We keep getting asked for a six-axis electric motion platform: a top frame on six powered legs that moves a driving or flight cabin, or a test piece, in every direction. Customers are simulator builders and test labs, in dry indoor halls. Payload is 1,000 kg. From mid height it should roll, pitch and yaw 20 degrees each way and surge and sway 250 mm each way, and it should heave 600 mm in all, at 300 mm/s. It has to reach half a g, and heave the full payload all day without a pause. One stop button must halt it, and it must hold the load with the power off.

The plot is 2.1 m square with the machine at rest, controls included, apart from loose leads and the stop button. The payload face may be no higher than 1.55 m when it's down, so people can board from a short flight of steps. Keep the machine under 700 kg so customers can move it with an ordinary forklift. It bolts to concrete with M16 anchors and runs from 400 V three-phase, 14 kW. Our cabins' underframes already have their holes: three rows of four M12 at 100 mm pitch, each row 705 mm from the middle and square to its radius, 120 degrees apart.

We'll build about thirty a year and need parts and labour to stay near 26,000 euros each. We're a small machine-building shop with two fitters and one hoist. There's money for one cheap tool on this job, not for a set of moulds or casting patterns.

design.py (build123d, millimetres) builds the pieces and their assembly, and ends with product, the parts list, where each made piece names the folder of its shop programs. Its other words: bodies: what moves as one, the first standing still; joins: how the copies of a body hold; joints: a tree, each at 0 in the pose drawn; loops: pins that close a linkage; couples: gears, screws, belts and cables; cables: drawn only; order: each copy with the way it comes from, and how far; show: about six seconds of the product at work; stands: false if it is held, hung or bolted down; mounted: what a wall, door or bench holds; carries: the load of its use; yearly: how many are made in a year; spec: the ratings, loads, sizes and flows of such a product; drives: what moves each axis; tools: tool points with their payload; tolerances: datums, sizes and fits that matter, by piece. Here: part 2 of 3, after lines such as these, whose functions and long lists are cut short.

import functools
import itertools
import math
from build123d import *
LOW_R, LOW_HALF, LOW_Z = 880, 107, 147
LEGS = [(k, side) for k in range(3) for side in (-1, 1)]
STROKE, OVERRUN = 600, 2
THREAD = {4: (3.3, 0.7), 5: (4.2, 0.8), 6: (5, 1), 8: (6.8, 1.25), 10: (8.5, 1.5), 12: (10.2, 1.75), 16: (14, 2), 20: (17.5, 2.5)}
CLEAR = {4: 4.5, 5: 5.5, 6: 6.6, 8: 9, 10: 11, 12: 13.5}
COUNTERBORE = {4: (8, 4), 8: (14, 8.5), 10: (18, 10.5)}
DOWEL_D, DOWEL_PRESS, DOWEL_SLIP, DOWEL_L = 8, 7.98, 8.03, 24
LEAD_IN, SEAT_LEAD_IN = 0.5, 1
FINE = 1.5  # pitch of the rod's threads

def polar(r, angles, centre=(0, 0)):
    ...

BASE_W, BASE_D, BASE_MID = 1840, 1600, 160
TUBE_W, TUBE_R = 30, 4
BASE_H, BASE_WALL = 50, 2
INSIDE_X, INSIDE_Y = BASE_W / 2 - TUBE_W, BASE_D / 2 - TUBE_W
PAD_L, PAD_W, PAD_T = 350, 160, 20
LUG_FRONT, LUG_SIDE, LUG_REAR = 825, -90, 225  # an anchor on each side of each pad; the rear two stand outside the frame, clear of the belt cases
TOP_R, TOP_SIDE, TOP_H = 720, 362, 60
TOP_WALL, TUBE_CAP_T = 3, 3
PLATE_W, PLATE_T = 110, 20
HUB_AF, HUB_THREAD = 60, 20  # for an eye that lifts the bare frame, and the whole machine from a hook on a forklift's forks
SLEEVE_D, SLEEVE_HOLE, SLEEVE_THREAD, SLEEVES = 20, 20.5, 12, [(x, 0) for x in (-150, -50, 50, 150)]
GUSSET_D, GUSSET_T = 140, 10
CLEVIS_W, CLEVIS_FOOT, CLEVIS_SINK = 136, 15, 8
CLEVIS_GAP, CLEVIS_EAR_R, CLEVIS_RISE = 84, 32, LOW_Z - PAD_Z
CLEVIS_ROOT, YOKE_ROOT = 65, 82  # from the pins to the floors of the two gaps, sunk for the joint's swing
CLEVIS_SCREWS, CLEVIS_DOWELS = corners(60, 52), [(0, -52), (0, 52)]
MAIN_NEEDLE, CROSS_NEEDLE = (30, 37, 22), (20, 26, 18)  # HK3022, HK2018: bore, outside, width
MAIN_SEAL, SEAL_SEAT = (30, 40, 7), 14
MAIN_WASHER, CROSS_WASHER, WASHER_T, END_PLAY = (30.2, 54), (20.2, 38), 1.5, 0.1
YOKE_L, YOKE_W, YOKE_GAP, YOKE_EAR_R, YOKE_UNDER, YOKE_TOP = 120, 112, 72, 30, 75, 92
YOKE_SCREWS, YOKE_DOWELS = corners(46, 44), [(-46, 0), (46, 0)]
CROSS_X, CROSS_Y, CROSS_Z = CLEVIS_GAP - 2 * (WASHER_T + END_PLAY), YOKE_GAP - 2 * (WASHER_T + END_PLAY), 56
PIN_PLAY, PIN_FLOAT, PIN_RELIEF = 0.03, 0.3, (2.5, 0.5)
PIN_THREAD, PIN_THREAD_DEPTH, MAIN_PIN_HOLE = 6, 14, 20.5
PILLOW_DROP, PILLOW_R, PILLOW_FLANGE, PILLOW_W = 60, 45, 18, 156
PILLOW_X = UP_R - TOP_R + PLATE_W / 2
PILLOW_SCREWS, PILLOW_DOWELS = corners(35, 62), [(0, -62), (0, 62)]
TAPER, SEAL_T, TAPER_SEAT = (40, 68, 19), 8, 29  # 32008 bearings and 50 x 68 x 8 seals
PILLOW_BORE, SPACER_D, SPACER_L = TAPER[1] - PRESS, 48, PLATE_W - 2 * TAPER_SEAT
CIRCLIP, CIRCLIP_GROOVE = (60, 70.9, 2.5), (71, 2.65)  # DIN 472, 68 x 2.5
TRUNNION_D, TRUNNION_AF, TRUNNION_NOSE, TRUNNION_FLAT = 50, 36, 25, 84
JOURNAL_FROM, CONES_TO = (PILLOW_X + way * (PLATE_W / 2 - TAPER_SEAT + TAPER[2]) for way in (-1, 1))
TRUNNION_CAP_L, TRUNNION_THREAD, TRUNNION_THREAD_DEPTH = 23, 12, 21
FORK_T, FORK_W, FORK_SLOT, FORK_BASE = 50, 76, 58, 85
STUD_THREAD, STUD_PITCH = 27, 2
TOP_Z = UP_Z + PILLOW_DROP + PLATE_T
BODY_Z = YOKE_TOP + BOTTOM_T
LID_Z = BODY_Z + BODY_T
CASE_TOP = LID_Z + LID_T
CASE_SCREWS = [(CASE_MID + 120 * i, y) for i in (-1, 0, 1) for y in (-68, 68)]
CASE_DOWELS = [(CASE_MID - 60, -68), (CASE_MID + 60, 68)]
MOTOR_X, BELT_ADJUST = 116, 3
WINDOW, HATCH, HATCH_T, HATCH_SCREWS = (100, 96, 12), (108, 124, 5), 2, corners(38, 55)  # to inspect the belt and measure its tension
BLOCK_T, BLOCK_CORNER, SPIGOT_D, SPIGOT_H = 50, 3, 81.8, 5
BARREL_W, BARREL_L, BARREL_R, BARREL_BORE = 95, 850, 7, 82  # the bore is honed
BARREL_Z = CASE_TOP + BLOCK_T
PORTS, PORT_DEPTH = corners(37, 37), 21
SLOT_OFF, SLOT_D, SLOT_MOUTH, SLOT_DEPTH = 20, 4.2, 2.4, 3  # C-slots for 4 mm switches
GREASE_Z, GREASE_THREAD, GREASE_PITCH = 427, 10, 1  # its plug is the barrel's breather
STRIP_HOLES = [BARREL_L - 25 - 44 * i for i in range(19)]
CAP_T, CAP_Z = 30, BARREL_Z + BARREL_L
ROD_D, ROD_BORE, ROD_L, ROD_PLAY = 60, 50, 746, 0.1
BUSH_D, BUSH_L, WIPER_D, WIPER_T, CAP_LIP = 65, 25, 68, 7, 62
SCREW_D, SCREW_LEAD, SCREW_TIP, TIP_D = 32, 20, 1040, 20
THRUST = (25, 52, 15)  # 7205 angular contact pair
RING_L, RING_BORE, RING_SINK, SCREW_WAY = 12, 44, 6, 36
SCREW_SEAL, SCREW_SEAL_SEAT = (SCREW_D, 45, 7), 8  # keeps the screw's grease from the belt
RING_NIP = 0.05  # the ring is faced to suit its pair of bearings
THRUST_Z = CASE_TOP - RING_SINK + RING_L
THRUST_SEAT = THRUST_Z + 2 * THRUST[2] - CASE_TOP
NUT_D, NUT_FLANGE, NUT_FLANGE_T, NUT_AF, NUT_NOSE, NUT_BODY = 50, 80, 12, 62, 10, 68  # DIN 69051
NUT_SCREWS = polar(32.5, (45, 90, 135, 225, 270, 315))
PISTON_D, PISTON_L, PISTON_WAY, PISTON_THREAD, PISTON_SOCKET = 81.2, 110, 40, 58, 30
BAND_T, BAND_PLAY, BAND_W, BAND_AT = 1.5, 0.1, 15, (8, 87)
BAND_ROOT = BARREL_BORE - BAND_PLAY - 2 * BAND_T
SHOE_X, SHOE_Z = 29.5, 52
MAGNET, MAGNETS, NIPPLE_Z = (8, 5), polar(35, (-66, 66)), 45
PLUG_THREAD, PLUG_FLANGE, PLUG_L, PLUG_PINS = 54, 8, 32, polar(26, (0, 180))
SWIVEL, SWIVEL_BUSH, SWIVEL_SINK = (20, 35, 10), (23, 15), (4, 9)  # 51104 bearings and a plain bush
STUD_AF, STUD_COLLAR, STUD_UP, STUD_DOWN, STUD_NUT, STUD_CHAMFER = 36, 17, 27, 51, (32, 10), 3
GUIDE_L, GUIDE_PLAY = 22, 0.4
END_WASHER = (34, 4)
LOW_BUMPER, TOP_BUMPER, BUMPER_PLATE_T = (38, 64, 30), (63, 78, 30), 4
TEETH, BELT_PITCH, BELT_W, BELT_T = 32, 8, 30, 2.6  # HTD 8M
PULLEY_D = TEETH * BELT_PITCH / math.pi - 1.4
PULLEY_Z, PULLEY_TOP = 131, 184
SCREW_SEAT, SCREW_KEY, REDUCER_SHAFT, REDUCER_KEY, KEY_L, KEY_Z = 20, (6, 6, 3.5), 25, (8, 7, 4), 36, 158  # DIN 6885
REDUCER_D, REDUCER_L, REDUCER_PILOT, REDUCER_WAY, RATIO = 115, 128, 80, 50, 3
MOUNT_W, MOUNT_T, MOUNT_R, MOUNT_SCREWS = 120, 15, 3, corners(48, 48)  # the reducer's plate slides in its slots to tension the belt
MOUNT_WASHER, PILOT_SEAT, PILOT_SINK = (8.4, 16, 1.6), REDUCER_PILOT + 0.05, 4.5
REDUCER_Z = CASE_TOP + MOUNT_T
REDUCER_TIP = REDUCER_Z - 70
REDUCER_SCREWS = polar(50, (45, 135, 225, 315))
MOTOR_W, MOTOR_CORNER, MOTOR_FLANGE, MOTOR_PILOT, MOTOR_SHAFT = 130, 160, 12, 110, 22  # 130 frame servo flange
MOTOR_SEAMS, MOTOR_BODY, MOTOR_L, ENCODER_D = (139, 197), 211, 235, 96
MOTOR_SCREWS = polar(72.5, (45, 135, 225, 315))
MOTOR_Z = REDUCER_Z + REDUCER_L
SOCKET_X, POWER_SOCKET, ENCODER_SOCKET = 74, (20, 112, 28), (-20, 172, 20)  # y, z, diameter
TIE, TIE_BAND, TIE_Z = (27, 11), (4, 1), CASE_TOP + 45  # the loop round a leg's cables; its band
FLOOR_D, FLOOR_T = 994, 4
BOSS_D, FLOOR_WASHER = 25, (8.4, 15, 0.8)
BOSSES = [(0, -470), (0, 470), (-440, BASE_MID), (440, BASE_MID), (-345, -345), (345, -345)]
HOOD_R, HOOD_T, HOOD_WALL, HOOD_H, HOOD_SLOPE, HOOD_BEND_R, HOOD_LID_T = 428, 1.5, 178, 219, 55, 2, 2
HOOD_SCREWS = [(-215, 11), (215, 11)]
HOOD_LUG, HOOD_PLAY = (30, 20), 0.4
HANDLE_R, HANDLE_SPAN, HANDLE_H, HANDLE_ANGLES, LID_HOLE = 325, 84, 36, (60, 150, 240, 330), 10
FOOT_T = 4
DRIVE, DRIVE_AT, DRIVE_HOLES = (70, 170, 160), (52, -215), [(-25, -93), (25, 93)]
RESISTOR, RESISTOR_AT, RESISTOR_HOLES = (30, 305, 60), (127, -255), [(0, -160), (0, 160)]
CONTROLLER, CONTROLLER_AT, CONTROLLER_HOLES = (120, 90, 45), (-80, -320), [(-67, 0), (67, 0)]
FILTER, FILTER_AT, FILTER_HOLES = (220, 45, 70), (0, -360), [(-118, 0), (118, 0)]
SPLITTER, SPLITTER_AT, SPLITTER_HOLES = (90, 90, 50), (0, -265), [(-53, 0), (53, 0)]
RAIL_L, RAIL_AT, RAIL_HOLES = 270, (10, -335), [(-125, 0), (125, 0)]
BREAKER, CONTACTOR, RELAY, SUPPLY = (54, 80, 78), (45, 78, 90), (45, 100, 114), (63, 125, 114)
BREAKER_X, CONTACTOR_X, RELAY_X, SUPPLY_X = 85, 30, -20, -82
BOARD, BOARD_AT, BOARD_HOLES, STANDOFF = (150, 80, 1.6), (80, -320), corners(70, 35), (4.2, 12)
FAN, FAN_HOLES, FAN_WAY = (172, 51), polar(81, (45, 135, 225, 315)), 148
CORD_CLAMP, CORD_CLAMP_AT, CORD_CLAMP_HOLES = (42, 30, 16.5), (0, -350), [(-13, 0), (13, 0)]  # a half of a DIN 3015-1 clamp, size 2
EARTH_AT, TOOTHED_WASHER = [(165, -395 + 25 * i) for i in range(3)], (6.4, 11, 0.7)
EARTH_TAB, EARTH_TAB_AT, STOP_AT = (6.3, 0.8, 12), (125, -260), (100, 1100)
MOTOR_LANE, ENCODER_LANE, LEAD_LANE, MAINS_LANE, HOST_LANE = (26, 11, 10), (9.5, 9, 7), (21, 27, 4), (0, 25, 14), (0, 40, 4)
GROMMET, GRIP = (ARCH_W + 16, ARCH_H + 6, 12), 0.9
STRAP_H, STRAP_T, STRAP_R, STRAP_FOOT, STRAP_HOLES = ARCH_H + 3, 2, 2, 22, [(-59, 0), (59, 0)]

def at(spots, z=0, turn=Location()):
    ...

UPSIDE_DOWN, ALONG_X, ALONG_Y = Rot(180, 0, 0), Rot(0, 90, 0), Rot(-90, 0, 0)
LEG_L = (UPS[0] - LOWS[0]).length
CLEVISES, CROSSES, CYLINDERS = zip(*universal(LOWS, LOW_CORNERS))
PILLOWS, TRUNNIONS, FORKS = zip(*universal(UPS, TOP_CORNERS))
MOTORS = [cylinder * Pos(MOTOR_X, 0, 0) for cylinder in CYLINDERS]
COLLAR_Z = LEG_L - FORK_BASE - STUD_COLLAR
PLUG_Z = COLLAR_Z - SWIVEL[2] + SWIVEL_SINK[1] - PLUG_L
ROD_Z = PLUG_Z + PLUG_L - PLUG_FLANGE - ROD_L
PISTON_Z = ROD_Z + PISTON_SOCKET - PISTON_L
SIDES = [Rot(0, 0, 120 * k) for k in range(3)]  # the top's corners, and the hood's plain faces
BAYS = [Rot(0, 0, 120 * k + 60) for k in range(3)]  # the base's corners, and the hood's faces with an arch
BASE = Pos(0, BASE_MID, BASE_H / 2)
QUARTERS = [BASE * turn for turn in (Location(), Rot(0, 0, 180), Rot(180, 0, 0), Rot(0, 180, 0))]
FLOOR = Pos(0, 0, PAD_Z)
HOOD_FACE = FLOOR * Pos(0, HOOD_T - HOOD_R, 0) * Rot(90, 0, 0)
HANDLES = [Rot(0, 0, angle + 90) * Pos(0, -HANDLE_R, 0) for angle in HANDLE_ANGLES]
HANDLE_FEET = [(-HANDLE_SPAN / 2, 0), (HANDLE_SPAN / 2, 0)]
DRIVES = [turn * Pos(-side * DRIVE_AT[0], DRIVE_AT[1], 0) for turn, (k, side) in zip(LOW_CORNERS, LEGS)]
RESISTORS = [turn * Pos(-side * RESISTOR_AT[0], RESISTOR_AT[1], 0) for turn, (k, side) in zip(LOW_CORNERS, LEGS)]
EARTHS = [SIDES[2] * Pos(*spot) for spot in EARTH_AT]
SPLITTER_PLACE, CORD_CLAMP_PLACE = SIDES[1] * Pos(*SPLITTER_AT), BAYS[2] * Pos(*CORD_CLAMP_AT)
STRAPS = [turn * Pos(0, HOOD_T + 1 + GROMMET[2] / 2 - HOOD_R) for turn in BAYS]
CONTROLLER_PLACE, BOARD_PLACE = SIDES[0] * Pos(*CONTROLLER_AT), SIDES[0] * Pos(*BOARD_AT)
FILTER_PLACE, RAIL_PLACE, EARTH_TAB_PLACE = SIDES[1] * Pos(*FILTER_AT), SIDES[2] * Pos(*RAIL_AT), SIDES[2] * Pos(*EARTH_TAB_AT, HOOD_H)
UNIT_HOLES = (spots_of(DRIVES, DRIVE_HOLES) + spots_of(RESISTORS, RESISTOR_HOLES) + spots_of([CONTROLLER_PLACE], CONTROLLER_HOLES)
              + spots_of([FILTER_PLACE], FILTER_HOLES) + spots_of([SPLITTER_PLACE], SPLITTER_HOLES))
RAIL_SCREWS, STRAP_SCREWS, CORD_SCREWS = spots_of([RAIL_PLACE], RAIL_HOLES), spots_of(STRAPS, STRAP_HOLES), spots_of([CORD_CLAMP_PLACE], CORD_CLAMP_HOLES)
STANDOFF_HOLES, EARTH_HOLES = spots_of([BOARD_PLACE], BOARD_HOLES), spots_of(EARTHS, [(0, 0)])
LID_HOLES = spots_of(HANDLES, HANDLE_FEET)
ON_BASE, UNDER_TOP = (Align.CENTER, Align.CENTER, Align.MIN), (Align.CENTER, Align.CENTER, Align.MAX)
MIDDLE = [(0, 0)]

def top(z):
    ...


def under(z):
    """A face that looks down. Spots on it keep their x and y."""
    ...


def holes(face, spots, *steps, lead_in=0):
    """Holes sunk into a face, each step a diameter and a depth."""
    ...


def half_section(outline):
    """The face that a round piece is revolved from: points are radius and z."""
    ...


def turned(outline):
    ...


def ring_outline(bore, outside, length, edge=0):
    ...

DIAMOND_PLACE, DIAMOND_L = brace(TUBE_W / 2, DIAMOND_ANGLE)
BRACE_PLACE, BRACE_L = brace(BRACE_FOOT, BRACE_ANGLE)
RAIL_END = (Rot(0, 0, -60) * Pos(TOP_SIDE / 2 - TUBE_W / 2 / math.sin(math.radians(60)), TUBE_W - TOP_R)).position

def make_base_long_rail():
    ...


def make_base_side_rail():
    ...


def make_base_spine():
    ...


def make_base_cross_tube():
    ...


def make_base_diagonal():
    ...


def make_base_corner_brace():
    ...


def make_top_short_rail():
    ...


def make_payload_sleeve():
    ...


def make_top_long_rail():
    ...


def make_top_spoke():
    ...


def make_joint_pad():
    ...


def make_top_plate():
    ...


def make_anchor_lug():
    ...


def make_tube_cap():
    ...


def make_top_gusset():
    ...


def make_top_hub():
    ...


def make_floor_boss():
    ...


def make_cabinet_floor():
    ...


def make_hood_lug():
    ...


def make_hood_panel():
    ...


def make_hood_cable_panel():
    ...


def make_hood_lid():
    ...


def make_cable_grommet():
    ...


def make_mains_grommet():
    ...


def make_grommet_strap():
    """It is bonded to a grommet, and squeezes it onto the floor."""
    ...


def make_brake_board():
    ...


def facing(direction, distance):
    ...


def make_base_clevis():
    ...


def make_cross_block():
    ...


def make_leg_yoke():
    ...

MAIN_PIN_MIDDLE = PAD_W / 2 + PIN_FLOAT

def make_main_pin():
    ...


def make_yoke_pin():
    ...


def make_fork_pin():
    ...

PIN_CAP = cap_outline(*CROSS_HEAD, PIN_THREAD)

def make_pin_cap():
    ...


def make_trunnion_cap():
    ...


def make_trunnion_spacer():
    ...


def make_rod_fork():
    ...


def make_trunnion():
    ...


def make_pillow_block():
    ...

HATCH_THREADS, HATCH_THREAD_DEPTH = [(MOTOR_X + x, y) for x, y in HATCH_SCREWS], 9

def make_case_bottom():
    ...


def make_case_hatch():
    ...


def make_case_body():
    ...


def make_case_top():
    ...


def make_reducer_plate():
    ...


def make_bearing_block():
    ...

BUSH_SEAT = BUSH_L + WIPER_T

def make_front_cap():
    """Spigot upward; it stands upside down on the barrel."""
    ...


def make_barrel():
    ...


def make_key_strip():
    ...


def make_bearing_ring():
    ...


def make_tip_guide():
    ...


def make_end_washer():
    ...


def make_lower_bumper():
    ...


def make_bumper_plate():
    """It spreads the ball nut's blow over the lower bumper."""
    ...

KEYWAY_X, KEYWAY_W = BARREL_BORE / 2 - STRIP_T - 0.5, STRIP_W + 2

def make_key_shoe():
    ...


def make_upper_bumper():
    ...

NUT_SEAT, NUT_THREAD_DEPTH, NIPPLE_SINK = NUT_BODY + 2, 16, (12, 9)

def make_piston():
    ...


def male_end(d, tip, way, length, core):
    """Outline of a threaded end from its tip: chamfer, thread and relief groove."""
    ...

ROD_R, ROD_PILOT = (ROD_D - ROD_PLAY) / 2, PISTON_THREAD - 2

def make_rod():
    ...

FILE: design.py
PLUG = [*male_end(PLUG_THREAD, 0, 1, PLUG_L - PLUG_FLANGE, PLUG_THREAD - 2), (ROD_R - LEAD_IN, PLUG_L - PLUG_FLANGE), (ROD_R, PLUG_L - PLUG_FLANGE + LEAD_IN),
        (ROD_R, PLUG_L - 1), (ROD_R - 1, PLUG_L)]
SWIVEL_SEAT, PLUG_PIN = SWIVEL[1] + 0.2, (4, 5)


def make_rod_plug():
    with BuildPart() as piece:
        revolve(half_section([(0, 0), *PLUG, (0, PLUG_L)]), Axis.Z)
        holes(top(PLUG_L), MIDDLE, (SWIVEL_SEAT, SWIVEL_SINK[1]), lead_in=LEAD_IN)
        holes(top(PLUG_L - SWIVEL_SINK[1]), MIDDLE, (SWIVEL_BUSH[0], PLUG_L), lead_in=LEAD_IN)
        holes(under(0), MIDDLE, (SWIVEL_SEAT, SWIVEL_SINK[0]), lead_in=LEAD_IN)
        holes(top(PLUG_L), PLUG_PINS, PLUG_PIN)  # for a pin spanner
    return piece.part


STUD_NUT_THREAD, STUD_R = 15, SWIVEL[0] / 2
STUD_LOWER = [(STUD_R - 1, -STUD_DOWN), (STUD_R, 1 - STUD_DOWN), (STUD_R, 0)]
STUD_UPPER = male_end(STUD_THREAD, STUD_COLLAR + STUD_UP, -1, STUD_UP, STUD_THREAD - 3)
COLLAR_EDGE = [(STUD_AF / 2 - LEAD_IN, STUD_COLLAR), (STUD_AF / 2 + STUD_CHAMFER, STUD_COLLAR - STUD_CHAMFER - LEAD_IN)]


def make_swivel_stud():
    with BuildPart() as piece:
        revolve(half_section([(0, -STUD_DOWN), *STUD_LOWER, *STUD_UPPER[::-1], (0, STUD_COLLAR + STUD_UP)]), Axis.Z)
        with BuildSketch():
            RegularPolygon(STUD_AF / 2, 6, major_radius=False)
        extrude(amount=STUD_COLLAR)
        revolve(half_section([*COLLAR_EDGE, (COLLAR_EDGE[1][0], STUD_COLLAR)]), Axis.Z, mode=Mode.SUBTRACT)
    return piece.part


# ---------------------------------------------------------------- bought parts
def ring(bore, outside, length):
    return turned(ring_outline(bore, outside, length))


def inner_ring(bore, outside, width):
    return ring(bore, (bore + outside) / 2 - 0.2, width)


def outer_ring(bore, outside, width):
    return ring((bore + outside) / 2 + 0.2, outside, width)


def socket_screw(size, length, head, key, key_z):
    with BuildPart() as screw:
        revolve(half_section([(0, -length), (size / 2 - 0.5, -length), (size / 2, 0.5 - length), *head]), Axis.Z)
        with BuildSketch(top(key_z)):
            RegularPolygon(key / 2, 6, major_radius=False)
        extrude(amount=size, mode=Mode.SUBTRACT)
    return screw.part


@functools.cache
def cap_screw(size, length):
    head, key = {3: (5.5, 2.5), 4: (7, 3), 6: (10, 5), 8: (13, 6), 10: (16, 8)}[size]
    return socket_screw(size, length, [(size / 2, 0), (head / 2, 0), (head / 2, 0.9 * size), (head / 2 - 0.1 * size, size), (0, size)], key, 0.45 * size)


@functools.cache
def button_screw(size, length):
    head, high, key = {4: (7.6, 2.2, 2.5), 5: (9.5, 2.75, 3), 6: (10.5, 3.3, 4), 8: (14, 4.4, 5)}[size]
    dome = [(size / 2, 0), (head / 2, 0), (head / 2, 0.15 * high), (0.45 * head, 0.4 * high), (0.24 * head, high), (0, high)]
    return socket_screw(size, length, dome, key, 0.4 * high)


def sunk_screw(size, length):
    return socket_screw(size, length, [(size / 2, -0.62 * size), (1.12 * size, 0), (0, 0)], {6: 4, 12: 8}[size], -0.44 * size)


@functools.cache
def dowel():
    r = DOWEL_D / 2
    return turned([(0, 0), (r - 0.8, 0), (r, 0.8), (r, DOWEL_L - 0.8), (r - 0.8, DOWEL_L), (0, DOWEL_L)])


def rod_of(d, length):
    return turned(ring_outline(0, d, length))


def locknut(size, outside, length):
    with BuildPart() as nut:
        revolve(half_section(ring_outline(size, outside, length)), Axis.Z)
        with PolarLocations(outside / 2, 4):
            Box(4, 5, length, align=ON_BASE, mode=Mode.SUBTRACT)
    return nut.part


def parallel_key(shaft, key, play=0):
    """A key on the +x side of a shaft, or with play the seat for it."""
    width, height, depth = key
    with BuildPart() as piece:
        with BuildSketch(Plane.YZ.offset(shaft / 2 - depth)), Locations((0, KEY_Z)):
            SlotOverall(KEY_L + play, width, rotation=90)
        extrude(amount=height)
    return piece.part


def make_ball_screw():
    thrust_top, tip = THRUST_Z + 2 * THRUST[2], SCREW_TIP + GUIDE_L - 0.2
    steps = [(SCREW_SEAT, PULLEY_Z + 0.2, PULLEY_TOP), (THRUST[0], PULLEY_TOP, thrust_top), (SCREW_D, thrust_top, SCREW_TIP), (TIP_D, SCREW_TIP, tip)]
    seat = parallel_key(SCREW_SEAT, SCREW_KEY, 0.2)
    with BuildPart() as piece:
        revolve(half_section([(0, steps[0][1]), *[(d / 2, z) for d, *ends in steps for z in ends], (0, tip)]), Axis.Z)
        add(seat, mode=Mode.SUBTRACT)
        for face in (under(steps[0][1]), top(tip)):
            holes(face, MIDDLE, (8, 25))
    return piece.part


def make_ball_nut():
    with BuildPart() as piece:
        with BuildSketch():
            Circle(NUT_FLANGE / 2)
            Rectangle(NUT_AF, NUT_FLANGE, mode=Mode.INTERSECT)
        extrude(amount=-NUT_FLANGE_T)
        with Locations((0, 0, NUT_BODY)):
            Cylinder(NUT_D / 2 - 0.02, NUT_BODY + NUT_FLANGE_T + NUT_NOSE, align=UNDER_TOP)
        holes(top(NUT_BODY), MIDDLE, (SCREW_D + 0.1, 2 * NUT_BODY))
        holes(top(0), NUT_SCREWS, (CLEAR[8], NUT_FLANGE_T))
    return piece.part


def make_guide_band():
    with BuildPart() as piece:
        revolve(half_section(ring_outline(BAND_ROOT, BAND_ROOT + 2 * BAND_T, BAND_W - 0.2)), Axis.Z)
        Box(BARREL_BORE, KEYWAY_W, BAND_W, align=(Align.MIN, Align.CENTER, Align.MIN), mode=Mode.SUBTRACT)
    return piece.part


def make_circlip():
    with BuildPart() as piece:
        revolve(half_section(ring_outline(*CIRCLIP)), Axis.Z, 340)
    return piece.part


def make_grease_nipple():
    return turned([(0, -6), (3, -6), (3, 0), (4, 0), (4, 3), (2.5, 3), (1, 1.5), (0, 1.5)])


BELT_Z = PULLEY_Z + 3


def pulley(shaft, key, flanged):
    flange, rim = PULLEY_D / 2 + 4, PULLEY_D / 2
    low, high = (BELT_Z - 1, BELT_Z + BELT_W + 1) if flanged else (PULLEY_Z, BELT_Z + BELT_W + 3)
    edge = [(flange, PULLEY_Z), (flange, low), (rim, low), (rim, high), (flange, high), (flange, high + 2)] if flanged else [(rim, low), (rim, high)]
    with BuildPart() as piece:
        revolve(half_section([(shaft / 2, PULLEY_Z), *edge, (20, edge[-1][1]), (20, PULLEY_TOP), (shaft / 2, PULLEY_TOP)]), Axis.Z)
        with BuildSketch(top(low)), PolarLocations(rim - 0.9, TEETH):
            Circle(2.6)
        extrude(amount=high - low, mode=Mode.SUBTRACT)
        with Locations((0, 0, PULLEY_Z)):
            Box(shaft / 2 + key[1] - key[2] + 0.3, key[0], PULLEY_TOP, align=(Align.MIN, Align.CENTER, Align.MIN), mode=Mode.SUBTRACT)
    return piece.part


def make_belt():
    with BuildPart() as piece:
        with BuildSketch(top(BELT_Z)), Locations((MOTOR_X / 2, 0)):
            SlotCenterToCenter(MOTOR_X, PULLEY_D + 2 * BELT_T)
            SlotCenterToCenter(MOTOR_X, PULLEY_D + 0.04, mode=Mode.SUBTRACT)
        extrude(amount=BELT_W)
    return piece.part


def motor_flange():
    with BuildSketch() as flange:
        Rectangle(MOTOR_W, MOTOR_W)
        Circle(MOTOR_CORNER / 2, mode=Mode.INTERSECT)
    return flange.sketch


ADAPTER_T, SUN_Z, MOTOR_SHAFT_L = 31, 65, 55


def make_reducer():
    r, neck = REDUCER_D / 2, REDUCER_L - ADAPTER_T
    seams = [point for z in (22, 69) for point in ((r, z - 1), (r - 1, z), (r, z + 1))]
    with BuildPart() as piece:
        revolve(half_section([(0, -4), (REDUCER_PILOT / 2, -4), (REDUCER_PILOT / 2, 0), (r, 0), *seams, (r, neck - 16), (MOTOR_W / 2 - 1, neck), (0, neck)]), Axis.Z)
        extrude(top(neck) * motor_flange(), ADAPTER_T)
        holes(top(REDUCER_L), MIDDLE, (MOTOR_PILOT, 6), (50, REDUCER_L - SUN_Z), (35.1, REDUCER_L + 4))
        holes(top(REDUCER_L), MOTOR_SCREWS, (8, 20))
        holes(under(0), REDUCER_SCREWS, (10, 20))
    return piece.part


def make_reducer_output():
    seat = parallel_key(REDUCER_SHAFT, REDUCER_KEY, 0.2)
    end, carrier = REDUCER_TIP, REDUCER_Z + SUN_Z
    with BuildPart() as piece:
        revolve(half_section([(0, end), (REDUCER_SHAFT / 2, end), (REDUCER_SHAFT / 2, PULLEY_TOP), (17.5, PULLEY_TOP), (17.5, carrier), (0, carrier)]), Axis.Z)
        add(seat, mode=Mode.SUBTRACT)
        holes(under(end), MIDDLE, (8, 25))
    return piece.part


def make_reducer_input():
    low, high = SUN_Z + 0.2, REDUCER_L - 10
    return turned([(0, low), (24.9, low), (24.9, high), (MOTOR_SHAFT / 2, high), (MOTOR_SHAFT / 2, low + 6), (0, low + 6)])


ROTOR = [(0, -MOTOR_SHAFT_L), (MOTOR_SHAFT / 2, -MOTOR_SHAFT_L), (MOTOR_SHAFT / 2, 25), (36, 25), (36, 130), (MOTOR_SHAFT / 2, 130), (MOTOR_SHAFT / 2, MOTOR_BODY), (0, MOTOR_BODY)]


def motor_section(width):
    with BuildSketch() as section:
        Rectangle(width, width)
        chamfer(section.vertices(), 23)
    return section.sketch


def make_motor():
    width = MOTOR_W - 4
    lengths = zip((MOTOR_FLANGE, *[z + 1 for z in MOTOR_SEAMS]), (*MOTOR_SEAMS, MOTOR_BODY), (width, width, width - 8))
    with BuildPart() as piece:
        extrude(motor_flange(), MOTOR_FLANGE)
        extrude(motor_section(width - 10), MOTOR_BODY)
        for z0, z1, across in lengths:
            extrude(top(z0) * motor_section(across), z1 - z0)
        holes(top(MOTOR_BODY), MOTOR_SCREWS, (18, MOTOR_BODY - MOTOR_FLANGE))
        with BuildSketch(top(MOTOR_FLANGE + 12)), PolarLocations(width / 2, 3, 90, 270), Locations((0, -28), (0, 28)):
            Rectangle(3, 8)
        extrude(amount=MOTOR_SEAMS[0] - MOTOR_FLANGE - 20, mode=Mode.SUBTRACT)
        revolve(half_section([(0, -5), (MOTOR_PILOT / 2 - 0.02, -5), (MOTOR_PILOT / 2 - 0.02, 0), (ENCODER_D / 2, 0), (ENCODER_D / 2, MOTOR_L - 4),
                              (ENCODER_D / 2 - 4, MOTOR_L), (0, MOTOR_L)]), Axis.Z)
        holes(top(MOTOR_L), polar(ENCODER_D / 2 - 3, (45, 135, 225, 315)), (11, MOTOR_L - MOTOR_BODY - 5))
        with BuildSketch(Plane.YZ.offset(width / 2)):
            for y, z, d in (POWER_SOCKET, ENCODER_SOCKET):
                with Locations((y, z)):
                    RectangleRounded(d + 8, d + 8, 3)
        extrude(amount=4)
        for y, z, d in (POWER_SOCKET, ENCODER_SOCKET):
            with Locations(Pos(width / 2, y, z) * ALONG_X):
                Cylinder(d / 2 - 3, SOCKET_X + 8 - width / 2, align=ON_BASE)
        holes(top(MOTOR_FLANGE), MOTOR_SCREWS, (CLEAR[8], MOTOR_FLANGE))
        revolve(half_section([(r and r + 0.05, z + 0.3 * (z > 100) - 0.3 * (z < 100)) for r, z in ROTOR]), Axis.Z, mode=Mode.SUBTRACT)
    return piece.part


PLUG_OUT, PLUG_DROP = 20, 38


def elbow_plug(d):
    """A keyed round plug: it goes on along -x and its cable leaves along -z."""
    with BuildPart() as piece:
        with Locations(Pos(-6, 0, 0) * ALONG_X):
            Cylinder(d / 2 + 1, 15, align=ON_BASE)
            Cylinder(d / 2 - 2, PLUG_OUT + 4 + d / 2, align=ON_BASE)
        with Locations((PLUG_OUT, 0, 0)):
            Cylinder(d / 2 - 4, PLUG_DROP, align=UNDER_TOP)
        holes(facing((-1, 0, 0), 6), MIDDLE, (d - 6, 14))
    return piece.part


def make_handle():
    half = HANDLE_SPAN / 2
    with BuildPart() as piece:
        with BuildSketch(Plane.XZ) as side:
            Polygon((-half - 9, 0), (7 - half, 0), (12 - half, HANDLE_H - 8), (half - 12, HANDLE_H - 8), (half - 7, 0), (half + 9, 0), (half + 9, 14),
                    (half - 4, HANDLE_H), (4 - half, HANDLE_H), (-half - 9, 14), align=None)
            fillet(side.vertices().filter_by_position(Axis.Y, 1, HANDLE_H), 5)
        extrude(amount=9, both=True)
        holes(under(0), HANDLE_FEET, (6, 13))
    return piece.part


def footed_unit(size, spots, terminals=(), fins=0):
    """A box on a mounting foot. Terminals are a middle and a size."""
    reach = [max(size[k], *(2 * abs(spot[k]) + 12 for spot in spots)) for k in (0, 1)]
    with BuildPart() as piece:
        Box(*size, align=ON_BASE)
        if fins:
            with Locations((-size[0] / 2, 0, size[2] / 2 + FOOT_T)), Locations(*[(0, 0, (i - fins / 2 + 0.5) * (size[2] - 16) / fins) for i in range(fins)]):
                Box(size[0] / 3, size[1], (size[2] - 16) / fins / 2, mode=Mode.SUBTRACT)
        Box(*reach, FOOT_T, align=ON_BASE)
        holes(top(FOOT_T), spots, (CLEAR[4], FOOT_T))
        for middle, block in terminals:
            with Locations(middle):
                Box(*block)
    return piece.part


# Sockets of a drive: on its outer end for the leg, on its top for the cabinet
SOCKET_OUT = 8
DRIVE_END = {"motor": 45, "encoder": 80, "switches": 110}
DRIVE_TOP = {"resistor": -40, "brake": -18, "bus in": 5, "bus out": 25, "stop in": 42, "mains": 68}


def make_servo_drive():
    ends = [((0, -DRIVE[1] / 2, z), (30, 2 * SOCKET_OUT, 20)) for z in DRIVE_END.values()]
    tops = [((0, y, DRIVE[2]), (30, 14, 2 * SOCKET_OUT)) for y in DRIVE_TOP.values()]
    return footed_unit(DRIVE, DRIVE_HOLES, ends + tops, fins=9)


def make_din_rail():
    """EN 60715 top-hat rail, 35 x 7.5."""
    half = [(13.5, 0), (13.5, 6.5), (17.5, 6.5), (17.5, 7.5), (12.5, 7.5), (12.5, 1)]
    with BuildPart() as piece:
        with BuildSketch(Plane.YZ):
            Polygon(*half, *[(-y, z) for y, z in half[::-1]], align=None)
        extrude(amount=RAIL_L / 2, both=True)
        holes(top(1), RAIL_HOLES, (CLEAR[4], 1))
    return piece.part


def rail_unit(width, depth, height):
    """Switchgear that clips on the rail, with terminals on its two shoulders."""
    with BuildPart() as piece:
        with Locations((0, 0, 4)):
            Box(width, depth, height - 4, align=ON_BASE)
            Box(width, 45, height + 8, align=ON_BASE)
            Box(width, 30, 3.5, align=ON_BASE, mode=Mode.SUBTRACT)
        with Locations((0, 0, 6.5)):
            Box(width, 35, 1, align=ON_BASE, mode=Mode.SUBTRACT)
    return piece.part


def make_fan():
    d, depth = FAN
    with BuildPart() as piece:
        revolve(half_section(ring_outline(FAN_WAY, d, depth)), Axis.Z)
        with Locations((0, 0, depth)):
            Cylinder(FAN_WAY / 5, depth - 2, align=UNDER_TOP)
            with PolarLocations(FAN_WAY / 3, 4, 45):
                Box(FAN_WAY / 2.6, 5, 4, align=UNDER_TOP)
        holes(top(depth), FAN_HOLES, (4.3, depth))
    return piece.part


def make_cord_clamp():
    """One half; the two squeeze the mains cord."""
    high = CORD_CLAMP[2]
    with BuildPart() as piece:
        Box(*CORD_CLAMP, align=ON_BASE)
        with Locations(Pos(0, 0, high) * ALONG_Y):
            Cylinder(GRIP * MAINS_LANE[2] / 2, CORD_CLAMP[1], mode=Mode.SUBTRACT)
        holes(top(high), CORD_CLAMP_HOLES, (CLEAR[6], high))
    return piece.part


def make_cable_tie():
    (length, width), (band, thickness) = TIE, TIE_BAND
    with BuildPart() as piece:
        with BuildSketch():
            SlotOverall(length + 2 * thickness, width + 2 * thickness, rotation=90)
            with Locations((width / 2, 0)):
                Rectangle(band, band + 1, align=(Align.MIN, Align.CENTER))
            SlotOverall(length, width, rotation=90, mode=Mode.SUBTRACT)
        extrude(amount=band)
    return piece.part


STOP_BOX, RESET_Y, RESET_D = (70, 110, 55), 45, 22


def make_stop_button():
    """A box for two buttons, with the mushroom on its origin."""
    high = STOP_BOX[2]
    with BuildPart() as piece:
        with Locations((0, RESET_Y / 2)):
            Box(*STOP_BOX, align=ON_BASE)
        fillet(piece.edges().filter_by(Axis.Z), 6)
        revolve(half_section([(r, high + z) for r, z in ((0, 0), (12, 0), (12, 17), (20, 17), (20, 25), (14, 30), (0, 31))]), Axis.Z)
        holes(top(high), [(0, RESET_Y)], (RESET_D, 30))
    return piece.part


def make_reset_button():
    return turned([(0, -25), (RESET_D / 2, -25), (RESET_D / 2, 0), (14.5, 0), (14.5, 10), (11, 10), (11, 8), (0, 8)])


def make_earth_lug():
    with BuildPart() as piece:
        with BuildSketch():
            Circle(6)
            Rectangle(20, 6, align=(Align.MIN, Align.CENTER))
            Circle(CLEAR[6] / 2, mode=Mode.SUBTRACT)
        extrude(amount=1)
        with Locations(Pos(18, 0, 3) * ALONG_X):
            Cylinder(2.8, 12)
    return piece.part


def make_earth_tab():
    with BuildPart() as piece:
        Cylinder(EARTH_TAB[0] / 2 + 1, 1.5, align=UNDER_TOP)
        Box(*EARTH_TAB, align=UNDER_TOP)
    return piece.part


def each(frames, piece, places=(Location(),)):
    return [base * place * piece for base in frames for place in places]


def up(*heights):
    return [Pos(0, 0, z) for z in heights]


def both_ways(turn, distance):
    """Two places on an axis, each facing outward from the middle."""
    return [turn * flip * Pos(0, 0, distance) for flip in (Location(), UPSIDE_DOWN)]


HERE = [Location()]
SWITCH_L = 28
SWITCHES = [Pos(SLOT_OFF, way * (BARREL_W / 2 - SLOT_DEPTH), PISTON_Z + PISTON_L - (MAGNET[1] + SWITCH_L) / 2 + z) for way, z in ((1, -OVERRUN), (-1, STROKE + OVERRUN))]
YOKE_PIN_PLACE = ALONG_Y * Pos(0, 0, -(YOKE_W + PIN_FLOAT) / 2)
FORK_PIN_PLACE = ALONG_Y * UPSIDE_DOWN * Pos(0, 0, -(FORK_W + PIN_FLOAT) / 2)
YOKE_CAP_PLACE, FORK_CAP_PLACE = YOKE_PIN_PLACE * Pos(0, 0, YOKE_W + PIN_FLOAT), FORK_PIN_PLACE * Pos(0, 0, FORK_W + PIN_FLOAT)
PILLOW_AXIS = Pos(PILLOW_X, 0, 0) * ALONG_X
SHAFT_END = Pos(0, 0, PULLEY_Z) * UPSIDE_DOWN
TIP_END = Pos(0, 0, SCREW_TIP + GUIDE_L)
GROMMET_PLACE = FLOOR * Pos(0, GROMMET[2] / 2) * Rot(90, 0, 0)
BOARD_Z = STANDOFF[1] - FLOOR_T
SINK_8, SINK_10 = COUNTERBORE[8][1], COUNTERBORE[10][1]

if __name__ == "__main__":
    cross_needle, cross_washer = ring(*CROSS_NEEDLE), ring(*CROSS_WASHER, WASHER_T)
    pin_cap, pin_screw, end_washer = make_pin_cap(), sunk_screw(PIN_THREAD, 16), make_end_washer()
    assembly = Compound(children=[
        *each([BASE * Rot(0, 0, a) for a in (0, 180)], make_base_long_rail(), [Pos((TUBE_W - BASE_W) / 2, (TUBE_W - BASE_D) / 2)]),  # Base long rail
        *each([BASE * Rot(0, 0, a) for a in (90, 270)], make_base_side_rail(), [Pos((TUBE_W - BASE_D) / 2, (TUBE_W - BASE_W) / 2)]),  # Base side rail
        BASE * Rot(0, 0, 90) * Pos(-INSIDE_Y, 0) * make_base_spine(),  # Base spine-1
        *each(QUARTERS[:2], make_base_cross_tube(), [Pos(TUBE_W / 2, 0)]),  # Base cross tube
        *each(QUARTERS, make_base_diagonal(), [DIAMOND_PLACE]),  # Base diagonal
        *each(QUARTERS, make_base_corner_brace(), [BRACE_PLACE]),  # Base corner brace
        *each(BAYS, make_joint_pad(), [Pos(0, -LOW_R, BASE_H)]),  # Joint pad
        *each(HERE, make_anchor_lug(), [*at([(x, BASE_MID - INSIDE_Y) for x in (-LUG_FRONT, LUG_FRONT)]), *at([(x, BASE_MID + BASE_D / 2) for x in (-LUG_REAR, LUG_REAR)]),
                                        *[Pos(way * INSIDE_X, LUG_SIDE) * Rot(0, 0, 90 * way) for way in (-1, 1)]]),  # Anchor lug
        *each(HERE, make_floor_boss(), at(BOSSES, BASE_H)),  # Floor boss
        FLOOR * Pos(0, 0, -FLOOR_T) * make_cabinet_floor(),  # Cabinet floor-1
        *each([FLOOR], ring(*FLOOR_WASHER), at(BOSSES)),  # Floor lock washer
        *each([FLOOR], button_screw(8, 16), at(BOSSES, FLOOR_WASHER[2])),  # Floor screw
        *each(SIDES, make_hood_lug(), [HOOD_FACE * Pos(x, 0, -HOOD_PLAY) for x, y in HOOD_SCREWS]),  # Hood lug
        *each(SIDES, make_hood_panel(), [HOOD_FACE]),  # Hood panel
        *each(BAYS, make_hood_cable_panel(), [HOOD_FACE]),  # Hood cable panel
        *each(STRAPS[:2], make_cable_grommet(), [GROMMET_PLACE]),  # Cable grommet
        STRAPS[2] * GROMMET_PLACE * make_mains_grommet(),  # Mains grommet-1
        *each([FLOOR], make_grommet_strap(), STRAPS),  # Grommet strap
        *each([FLOOR], cap_screw(4, 6), at(STRAP_SCREWS, STRAP_T)),  # Strap screw
        FLOOR * Pos(0, 0, HOOD_H) * make_hood_lid(),  # Hood lid-1
        FLOOR * EARTH_TAB_PLACE * make_earth_tab(),  # Hood earth tab-1
        *each([FLOOR * Pos(0, 0, HOOD_H + HOOD_LID_T)], make_handle(), HANDLES),  # Handle
        *each([FLOOR], button_screw(6, 12), at(LID_HOLES, HOOD_H, UPSIDE_DOWN)),  # Handle screw
        *each([turn * HOOD_FACE for turn in SIDES], button_screw(5, 12), at(HOOD_SCREWS, HOOD_T)),  # Hood screw

        *each([FLOOR], make_servo_drive(), DRIVES),  # Servo drive
        *each([FLOOR], footed_unit(RESISTOR, RESISTOR_HOLES, fins=3), RESISTORS),  # Braking resistor
        FLOOR * CONTROLLER_PLACE * footed_unit(CONTROLLER, CONTROLLER_HOLES),  # Motion controller-1
        FLOOR * FILTER_PLACE * footed_unit(FILTER, FILTER_HOLES),  # Mains filter-1
        FLOOR * SPLITTER_PLACE * footed_unit(SPLITTER, SPLITTER_HOLES),  # Distribution block-1
        *each([FLOOR], cap_screw(4, 8), at(UNIT_HOLES, FOOT_T)),  # Unit screw
        FLOOR * RAIL_PLACE * make_din_rail(),  # DIN rail-1
        *each([FLOOR], cap_screw(4, 6), at(RAIL_SCREWS, 1)),  # Rail screw

        FLOOR * RAIL_PLACE * Pos(BREAKER_X, 0) * rail_unit(*BREAKER),  # Circuit breaker-1
        FLOOR * RAIL_PLACE * Pos(CONTACTOR_X, 0) * rail_unit(*CONTACTOR),  # Contactor-1
        FLOOR * RAIL_PLACE * Pos(RELAY_X, 0) * rail_unit(*RELAY),  # Safety relay-1
        FLOOR * RAIL_PLACE * Pos(SUPPLY_X, 0) * rail_unit(*SUPPLY),  # Power supply-1
        *each([FLOOR], ring(3, *STANDOFF), at(STANDOFF_HOLES, -FLOOR_T)),  # Board standoff
        FLOOR * BOARD_PLACE * Pos(0, 0, BOARD_Z) * make_brake_board(),  # Brake board-1
        *each([FLOOR], cap_screw(3, 8), at(STANDOFF_HOLES, BOARD_Z + BOARD[2])),  # Board screw
        FLOOR * make_fan(),  # Fan-1
        *each([FLOOR], cap_screw(4, 60), at(FAN_HOLES, FAN[1])),  # Fan screw
        *each([FLOOR * CORD_CLAMP_PLACE], make_cord_clamp(), [Location(), Pos(0, 0, 2 * CORD_CLAMP[2]) * UPSIDE_DOWN]),  # Cord clamp
        *each([FLOOR], cap_screw(6, 40), at(CORD_SCREWS, 2 * CORD_CLAMP[2])),  # Cord clamp screw
        *each([FLOOR], make_earth_lug(), EARTHS),  # Earth lug
        *each([FLOOR], ring(*TOOTHED_WASHER), at(EARTH_HOLES, 1)),  # Earth lock washer
        *each([FLOOR], button_screw(6, 8), at(EARTH_HOLES, 1 + TOOTHED_WASHER[2])),  # Earth screw
        Pos(*STOP_AT) * make_stop_button(),  # Emergency stop button-1
        Pos(*STOP_AT) * Pos(0, RESET_Y, STOP_BOX[2]) * make_reset_button(),  # Reset button-1

        *each(CLEVISES, make_base_clevis()),  # Base clevis
        *each(CLEVISES, dowel(), at(CLEVIS_DOWELS, -CLEVIS_RISE - DOWEL_L / 2)),  # Clevis dowel
        *each(CLEVISES, cap_screw(10, 25), at(CLEVIS_SCREWS, CLEVIS_FOOT - CLEVIS_SINK - CLEVIS_RISE)),  # Clevis screw
        *each(CLEVISES, ring(*MAIN_NEEDLE), both_ways(ALONG_X, CLEVIS_GAP / 2 + 1)),  # Clevis needle bearing
        *each(CLEVISES, ring(*MAIN_SEAL), both_ways(ALONG_X, PAD_W / 2 - SEAL_SEAT)),  # Clevis seal
        *each(CROSSES, make_cross_block()),  # Cross block
        *each(CROSSES, ring(*MAIN_WASHER, WASHER_T), both_ways(ALONG_X, (CROSS_X + END_PLAY) / 2)),  # Clevis thrust washer
        *each(CROSSES, make_main_pin(), [ALONG_X * Pos(0, 0, -MAIN_PIN_MIDDLE)]),  # Main pin
        *each(CROSSES, cross_washer, both_ways(ALONG_Y, (CROSS_Y + END_PLAY) / 2)),  # Yoke thrust washer
        *each(CROSSES, make_yoke_pin(), [YOKE_PIN_PLACE]),  # Yoke pin
        *each(CROSSES, pin_cap, [YOKE_CAP_PLACE]),  # Yoke pin cap
        *each(CROSSES, pin_screw, [YOKE_CAP_PLACE * Pos(0, 0, PIN_CAP[0][1] - 0.03 * PIN_THREAD)]),  # Yoke pin screw
        *each(CYLINDERS, make_leg_yoke()),  # Leg yoke
        *each(CYLINDERS, cross_needle, both_ways(ALONG_Y, YOKE_GAP / 2 + 1)),  # Yoke needle bearing
        *each(CYLINDERS, dowel(), at(YOKE_DOWELS, YOKE_ROOT)),  # Yoke dowel

        *each(CYLINDERS, make_case_bottom(), up(YOKE_TOP)),  # Case bottom
        *each(MOTORS, make_case_hatch(), up(YOKE_TOP - HATCH_T)),  # Case hatch
        *each(CYLINDERS, button_screw(4, 8), at(HATCH_THREADS, YOKE_TOP - HATCH_T, UPSIDE_DOWN)),  # Hatch screw
        *each(CYLINDERS, cap_screw(10, 25), at(YOKE_SCREWS, BODY_Z - SINK_10)),  # Yoke screw
        *each(CYLINDERS, make_case_body(), up(BODY_Z)),  # Case body
        *each(CYLINDERS, dowel(), at(CASE_DOWELS, BODY_Z - DOWEL_L / 2) + at(CASE_DOWELS, LID_Z - DOWEL_L / 2)),  # Case dowel
        *each(CYLINDERS, make_case_top(), up(LID_Z)),  # Case top
        *each(CYLINDERS, cap_screw(8, 90), at(CASE_SCREWS, CASE_TOP - SINK_8)),  # Case screw
        *each(CYLINDERS, make_bearing_block(), up(CASE_TOP)),  # Bearing block
        *each(CYLINDERS, make_bearing_ring(), up(CASE_TOP - RING_SINK - RING_NIP / 2)),  # Bearing ring
        *each(CYLINDERS, outer_ring(*THRUST), up(THRUST_Z, THRUST_Z + THRUST[2])),  # Screw bearing outer ring
        *each(CYLINDERS, ring(*SCREW_SEAL), up(CASE_TOP + THRUST_SEAT + SCREW_SEAL_SEAT - SCREW_SEAL[2])),  # Screw seal
        *each(CYLINDERS, make_lower_bumper(), up(BARREL_Z + SPIGOT_H)),  # Lower bumper
        *each(CYLINDERS, make_bumper_plate(), up(BARREL_Z + SPIGOT_H + LOW_BUMPER[2])),  # Bumper plate
        *each(CYLINDERS, make_barrel(), up(BARREL_Z)),  # Barrel
        *each(CYLINDERS, cap_screw(8, 80), at(PORTS, LID_Z + SINK_8, UPSIDE_DOWN)),  # Tie screw
        *each(CYLINDERS, make_key_strip(), [Pos(BARREL_BORE / 2, 0, BARREL_Z)]),  # Key strip
        *each(CYLINDERS, cap_screw(4, 10), [Pos(BARREL_W / 2 - COUNTERBORE[4][1], 0, BARREL_Z + z) * ALONG_X for z in STRIP_HOLES]),  # Strip screw, thread lock
        *each(CYLINDERS, socket_screw(GREASE_THREAD, 6, [(GREASE_THREAD / 2, 0), (0, 0)], 5, -3), [Pos(-BARREL_W / 2, 0, BARREL_Z + GREASE_Z) * ALONG_X * UPSIDE_DOWN]),  # Breather plug
        *each(CYLINDERS, rod_of(SLOT_D - 0.1, SWITCH_L), SWITCHES),  # Limit switch
        *each(CYLINDERS, make_front_cap(), [Pos(0, 0, CAP_Z + CAP_T) * UPSIDE_DOWN]),  # Front cap
        *each(CYLINDERS, make_upper_bumper(), up(CAP_Z - SPIGOT_H - TOP_BUMPER[2])),  # Upper bumper
        *each(CYLINDERS, ring(ROD_D, BUSH_D, BUSH_L), up(CAP_Z + CAP_T - BUSH_SEAT)),  # Rod bush
        *each(CYLINDERS, ring(ROD_D - ROD_PLAY, WIPER_D, WIPER_T), up(CAP_Z + CAP_T - WIPER_T)),  # Rod wiper
        *each(CYLINDERS, cap_screw(8, 40), at(PORTS, CAP_Z + CAP_T - SINK_8)),  # Cap screw

        *each(MOTORS, make_reducer_plate(), up(CASE_TOP)),  # Reducer plate
        *each(MOTORS, ring(*MOUNT_WASHER), at(MOUNT_SCREWS, REDUCER_Z)),  # Plate washer
        *each(MOTORS, cap_screw(8, 35), at(MOUNT_SCREWS, REDUCER_Z + MOUNT_WASHER[2])),  # Plate screw
        *each(MOTORS, make_reducer(), up(REDUCER_Z)),  # Reducer
        *each(MOTORS, cap_screw(10, 20), at(REDUCER_SCREWS, CASE_TOP + SINK_10, UPSIDE_DOWN)),  # Reducer screw
        *each(MOTORS, make_reducer_input(), up(REDUCER_Z)),  # Reducer input
        *each(MOTORS, make_reducer_output()),  # Reducer output
        *each(MOTORS, make_motor(), up(MOTOR_Z)),  # Servo motor
        *each(MOTORS, turned(ROTOR), up(MOTOR_Z)),  # Motor rotor
        *each(MOTORS, cap_screw(8, 25), at(MOTOR_SCREWS, MOTOR_Z + MOTOR_FLANGE)),  # Motor screw
        *each(MOTORS, elbow_plug(POWER_SOCKET[2]), [Pos(SOCKET_X, POWER_SOCKET[0], MOTOR_Z + POWER_SOCKET[1])]),  # Power plug
        *each(MOTORS, elbow_plug(ENCODER_SOCKET[2]), [Pos(SOCKET_X, ENCODER_SOCKET[0], MOTOR_Z + ENCODER_SOCKET[1])]),  # Encoder plug
        *each(MOTORS, make_cable_tie(), [Pos(SOCKET_X + PLUG_OUT, 0, TIE_Z)]),  # Cable tie
        *each(MOTORS, parallel_key(REDUCER_SHAFT, REDUCER_KEY)),  # Reducer key
        *each(MOTORS, pulley(REDUCER_SHAFT, REDUCER_KEY, flanged=False)),  # Reducer pulley
        *each(CYLINDERS, make_belt()),  # Belt
        *each(CYLINDERS, pulley(SCREW_SEAT, SCREW_KEY, flanged=True)),  # Screw pulley
        *each(CYLINDERS, parallel_key(SCREW_SEAT, SCREW_KEY)),  # Screw key
        *each(CYLINDERS, end_washer, [Pos(MOTOR_X, 0) * SHAFT_END, SHAFT_END, TIP_END]),  # End washer
        *each(CYLINDERS, cap_screw(8, 25), [end * Pos(0, 0, END_WASHER[1]) for end in (Pos(MOTOR_X, 0) * SHAFT_END, SHAFT_END, TIP_END)]),  # End screw, thread lock
        *each(CYLINDERS, make_ball_screw()),  # Ball screw
        *each(CYLINDERS, inner_ring(*THRUST), up(THRUST_Z, THRUST_Z + THRUST[2])),  # Screw bearing inner ring
        *each(CYLINDERS, locknut(THRUST[0], 38, RING_L), up(THRUST_Z - RING_L)),  # Screw locknut
        *each(CYLINDERS, make_tip_guide(), up(SCREW_TIP)),  # Tip guide

        *each(CYLINDERS, make_ball_nut(), up(PISTON_Z)),  # Ball nut
        *each(CYLINDERS, cap_screw(8, 25), at(NUT_SCREWS, PISTON_Z - NUT_FLANGE_T, UPSIDE_DOWN)),  # Nut screw
        *each(CYLINDERS, make_piston(), up(PISTON_Z)),  # Piston
        *each(CYLINDERS, make_key_shoe(), [Pos(SHOE_X, 0, PISTON_Z + SHOE_Z) * ALONG_X]),  # Key shoe
        *each(CYLINDERS, make_guide_band(), up(*[PISTON_Z + z + 0.1 for z in BAND_AT])),  # Guide band
        *each(CYLINDERS, rod_of(*MAGNET), at(MAGNETS, PISTON_Z + PISTON_L - MAGNET[1])),  # Magnet
        *each(CYLINDERS, make_grease_nipple(), [Pos(NIPPLE_SINK[1] - PISTON_D / 2, 0, PISTON_Z + NIPPLE_Z) * ALONG_X * UPSIDE_DOWN]),  # Grease nipple
        *each(CYLINDERS, make_rod(), up(ROD_Z)),  # Rod
        *each(CYLINDERS, make_rod_plug(), up(PLUG_Z)),  # Rod plug
        *each(CYLINDERS, ring(SWIVEL[0] + 2 * PIN_PLAY, *SWIVEL_BUSH), up(PLUG_Z + SWIVEL_SINK[0] + 2)),  # Swivel bush
        *each(CYLINDERS, ring(SWIVEL[0] + 1, SWIVEL[1], SWIVEL[2] / 2), up(COLLAR_Z - SWIVEL[2], PLUG_Z + SWIVEL_SINK[0] - SWIVEL[2] / 2)),  # Swivel bearing housing washer
        *each(CYLINDERS, ring(SWIVEL[0], SWIVEL[1] - 0.2, SWIVEL[2] / 2), up(COLLAR_Z - SWIVEL[2] / 2, PLUG_Z + SWIVEL_SINK[0] - SWIVEL[2])),  # Swivel bearing shaft washer
        *each(CYLINDERS, locknut(SWIVEL[0], *STUD_NUT), up(PLUG_Z + SWIVEL_SINK[0] - SWIVEL[2] - STUD_NUT[1])),  # Swivel locknut
        *each(FORKS, make_swivel_stud(), up(COLLAR_Z - LEG_L)),  # Swivel stud

        *each(FORKS, make_rod_fork()),  # Rod fork
        *each(FORKS, cross_needle, both_ways(ALONG_Y, FORK_W / 2 - CROSS_NEEDLE[2])),  # Fork needle bearing
        *each(TRUNNIONS, cross_washer, both_ways(ALONG_Y, (TRUNNION_AF + END_PLAY) / 2)),  # Fork thrust washer
        *each(TRUNNIONS, make_fork_pin(), [FORK_PIN_PLACE]),  # Fork pin
        *each(TRUNNIONS, pin_cap, [FORK_CAP_PLACE]),  # Fork pin cap
        *each(TRUNNIONS, pin_screw, [FORK_CAP_PLACE * Pos(0, 0, PIN_CAP[0][1] - 0.03 * PIN_THREAD)]),  # Fork pin screw
        *each(TRUNNIONS, make_trunnion(), [ALONG_X]),  # Trunnion
        *each(TRUNNIONS, inner_ring(*TAPER), both_ways(PILLOW_AXIS, PLATE_W / 2 - TAPER_SEAT)),  # Trunnion bearing cone
        *each(TRUNNIONS, make_trunnion_spacer(), [PILLOW_AXIS * Pos(0, 0, -SPACER_L / 2)]),  # Trunnion spacer
        *each(TRUNNIONS, make_trunnion_cap(), [ALONG_X * Pos(0, 0, CONES_TO)]),  # Trunnion cap
        *each(TRUNNIONS, sunk_screw(TRUNNION_THREAD, 40), [ALONG_X * Pos(0, 0, CONES_TO + TRUNNION_CAP_L - 0.03 * TRUNNION_THREAD)]),  # Trunnion screw
        *each(PILLOWS, make_pillow_block(), [Pos(PILLOW_X, 0)]),  # Pillow block
        *each(PILLOWS, make_circlip(), both_ways(PILLOW_AXIS, SPACER_L / 2 - CIRCLIP[2])),  # Trunnion circlip
        *each(PILLOWS, outer_ring(*TAPER), both_ways(PILLOW_AXIS, PLATE_W / 2 - TAPER_SEAT)),  # Trunnion bearing cup
        *each(PILLOWS, ring(TRUNNION_D, TAPER[1], SEAL_T), both_ways(PILLOW_AXIS, PLATE_W / 2 - SEAL_T)),  # Trunnion seal
        *each([place * Pos(PILLOW_X, 0) for place in PILLOWS], dowel(), at(PILLOW_DOWELS, PILLOW_DROP - DOWEL_L / 2)),  # Pillow dowel
        *each([place * Pos(PILLOW_X, 0) for place in PILLOWS], cap_screw(10, 25), at(PILLOW_SCREWS, PILLOW_DROP - PILLOW_FLANGE + SINK_10, UPSIDE_DOWN)),  # Pillow screw, thread lock

        *each(SIDES, make_top_plate(), [Pos(0, PLATE_W / 2 - TOP_R, TOP_Z - PLATE_T)]),  # Top plate
        *each(SIDES, make_top_short_rail(), [Pos(TUBE_CAP_T - TOP_SIDE / 2, TUBE_W / 2 - TOP_R, TOP_Z + TOP_H / 2)]),  # Top short rail
        *each([turn * Pos(0, TUBE_W / 2 - TOP_R) for turn in SIDES], make_payload_sleeve(), at(SLEEVES, TOP_Z + TOP_WALL)),  # Payload sleeve
        *each(SIDES, make_tube_cap(), both_ways(Pos(0, TUBE_W / 2 - TOP_R, TOP_Z + TOP_H / 2) * ALONG_X, TOP_SIDE / 2 - TUBE_CAP_T)),  # Tube cap
        *each(BAYS, make_top_long_rail(), [Pos(RAIL_END.X, RAIL_END.Y, TOP_Z + TOP_H / 2)]),  # Top long rail
        *each(SIDES, make_top_spoke(), [Rot(0, 0, -90) * Pos(HUB_AF / 2, 0, TOP_Z + TOP_H / 2)]),  # Top spoke
        Pos(0, 0, TOP_Z) * make_top_hub(),  # Top hub-1
        Pos(0, 0, TOP_Z - GUSSET_T) * make_top_gusset(),  # Top gusset-1
    ])

# ---------------------------------------------------------------- product
GREY, BLACKENED, ANODISED, BRIGHT = "#c4c7c7 paint", "blackened steel", "black anodised", "steel"
S235, S355, DC01, C45 = "mild steel S235", "structural steel S355", "steel DC01", "steel C45"
ALLOY, CASE_HARDENING, ALUMINIUM = "alloy steel 42CrMo4", "case-hardening steel 16MnCr5", "aluminium 6061-T6"
NUMBERS = range(1, len(LEGS) + 1)


def thread(male, d, pitch, z0, z1, spot=(0, 0)):
    return {"male": male, "d": d, "pitch": pitch, "from": [*spot, z0], "to": [*spot, z1]}


def tapped(size, spots, z0, z1):
    return [thread(False, size, THREAD[size][1], z0, z1, spot) for spot in spots]


def coupling(male, plug_d, middle):
    x, y, z = middle
    return {"male": male, "d": plug_d - 6, "pitch": 1, "from": [x - 6, y, z], "to": [x + 8, y, z]}


def made(material, finish, *names):
    return {name: {"folder": name.lower().replace(" ", "_"), "material": material, "finish": finish} for name in names}


def standard(name, *pieces, finish=BLACKENED):
    return {piece: {"bought": name, "finish": finish} for piece in pieces}


def bought(name, material, finish, grams, **more):
    return {"bought": name, "material": material, "finish": finish, "grams": grams, **more}


MOTOR = "AC servo motor 130 frame 2 kW 9.55 N m, 2000 rpm rated, 3000 rpm at most, multi-turn absolute encoder, 24 V brake 12 N m"
REDUCER = "planetary gearbox size 120, 3:1, 115 N m, long output shaft, input with clamp hub"
BALL_SCREW = "rolled ball screw 32 x 20 with flange nut DIN 69051, grease hole in its body, ends machined, with a ground land for the seal"
PIECES = {
    **made(S355, GREY, "Base long rail", "Base side rail", "Base spine", "Base cross tube", "Base diagonal", "Base corner brace"),
    **made(S235, GREY, "Joint pad", "Anchor lug", "Floor boss", "Cabinet floor", "Hood lug"),
    **made(S355, GREY, "Top plate", "Top short rail", "Top long rail", "Top spoke", "Top hub", "Top gusset", "Tube cap", "Payload sleeve"),
    **made(DC01, GREY, "Hood panel", "Hood cable panel", "Hood lid"),
    **made(DC01, "zinc steel", "Grommet strap"),
    **made(DC01, "black paint", "Case hatch"),
    **made(S235, "zinc steel", "End washer", "Bumper plate"),
    **made(C45, BLACKENED, "Base clevis", "Leg yoke", "Rod fork", "Pillow block"),
    **made(C45, "nickel", "Cross block", "Yoke pin cap", "Fork pin cap", "Trunnion cap"),
    **made(C45, BRIGHT, "Key strip", "Bearing ring", "Trunnion spacer"),
    **made(CASE_HARDENING, BRIGHT, "Main pin", "Yoke pin", "Fork pin"),
    **made(ALLOY, "nickel", "Trunnion", "Rod plug"),
    **made(ALLOY, BLACKENED, "Swivel stud"),
    **made(ALUMINIUM, ANODISED, "Case bottom", "Case body", "Case top", "Reducer plate", "Bearing block", "Front cap"),
    **made(ALUMINIUM, "grey anodised aluminium", "Piston"),
    **made("aluminium 6063-T6", "anodised aluminium", "Barrel"),
    **made(C45, "chrome", "Rod"),
    **made("acetal (POM)", "white plastic", "Tip guide", "Key shoe"),
    **made("TPU", "black rubber", "Lower bumper", "Upper bumper"),
    **made("rubber NBR", "black rubber", "Cable grommet", "Mains grommet"),
    **made("FR4", "green plastic", "Brake board"),

    # Every screw of the legs and joints goes in with thread locker.
    **standard("ISO4762 M10x25", "Clevis screw", "Yoke screw", "Pillow screw, thread lock"),
    **standard("ISO4762 M10x20", "Reducer screw"),
    **standard("ISO4762 M8x90", "Case screw"),
    **standard("ISO4762 M8x80", "Tie screw"),
    **standard("ISO4762 M8x40", "Cap screw"),
    **standard("ISO4762 M8x35", "Plate screw"),
    **standard("ISO4762 M8x25", "Motor screw", "Nut screw", "End screw, thread lock"),
    **standard("ISO4762 M6x40", "Cord clamp screw"),
    **standard("ISO4762 M4x60", "Fan screw"),
    **standard("ISO4762 M4x10", "Strip screw, thread lock"),
    **standard("ISO4762 M4x8", "Unit screw"),
    **standard("ISO4762 M4x6", "Rail screw", "Strap screw"),
    **standard("ISO4762 M3x8", "Board screw"),
    **standard("ISO7380 M8x16", "Floor screw"),
    **standard("ISO7380 M6x12", "Handle screw"),
    **standard("ISO7380 M6x8", "Earth screw"),
    **standard("ISO7380 M5x12", "Hood screw"),
    **standard("ISO7380 M4x8", "Hatch screw"),
    **standard("ISO10642 M6x16", "Yoke pin screw", "Fork pin screw", finish=BRIGHT),
    **standard("ISO10642 M12x40", "Trunnion screw", finish=BRIGHT),
    **standard("ISO7089 M8", "Plate washer"),
    **standard("ISO2338 8x24", "Clevis dowel", "Yoke dowel", "Case dowel", "Pillow dowel", finish=BRIGHT),
    **standard("STANDOFF M3x12", "Board standoff", finish=BRIGHT),
    **standard("MAGNET 8x5", "Magnet", finish="nickel"),

    "Servo motor": bought(MOTOR, "aluminium", "black paint", 6800, threads=[coupling(True, d, (SOCKET_X, y, z)) for y, z, d in (POWER_SOCKET, ENCODER_SOCKET)]),
    "Motor rotor": bought(MOTOR, "steel", BRIGHT, 2400),
    "Reducer": bought(REDUCER, "steel", "black paint", 4200, threads=tapped(8, MOTOR_SCREWS, REDUCER_L, REDUCER_L - 20) + tapped(10, REDUCER_SCREWS, 0, 20)),
    "Reducer input": bought(REDUCER, "steel", BRIGHT, 500),
    "Reducer output": bought(REDUCER, "steel", BRIGHT, 900, threads=tapped(8, MIDDLE, REDUCER_TIP, REDUCER_TIP + 25)),
    "Ball screw": bought(BALL_SCREW, "steel", BRIGHT, 4950, threads=[thread(True, THRUST[0], FINE, PULLEY_TOP, THRUST_Z), *tapped(8, MIDDLE, PULLEY_Z, PULLEY_Z + 25),
                                                                   *tapped(8, MIDDLE, SCREW_TIP + GUIDE_L, SCREW_TIP + GUIDE_L - 25)]),
    "Ball nut": bought(BALL_SCREW, "steel", BRIGHT, 950),
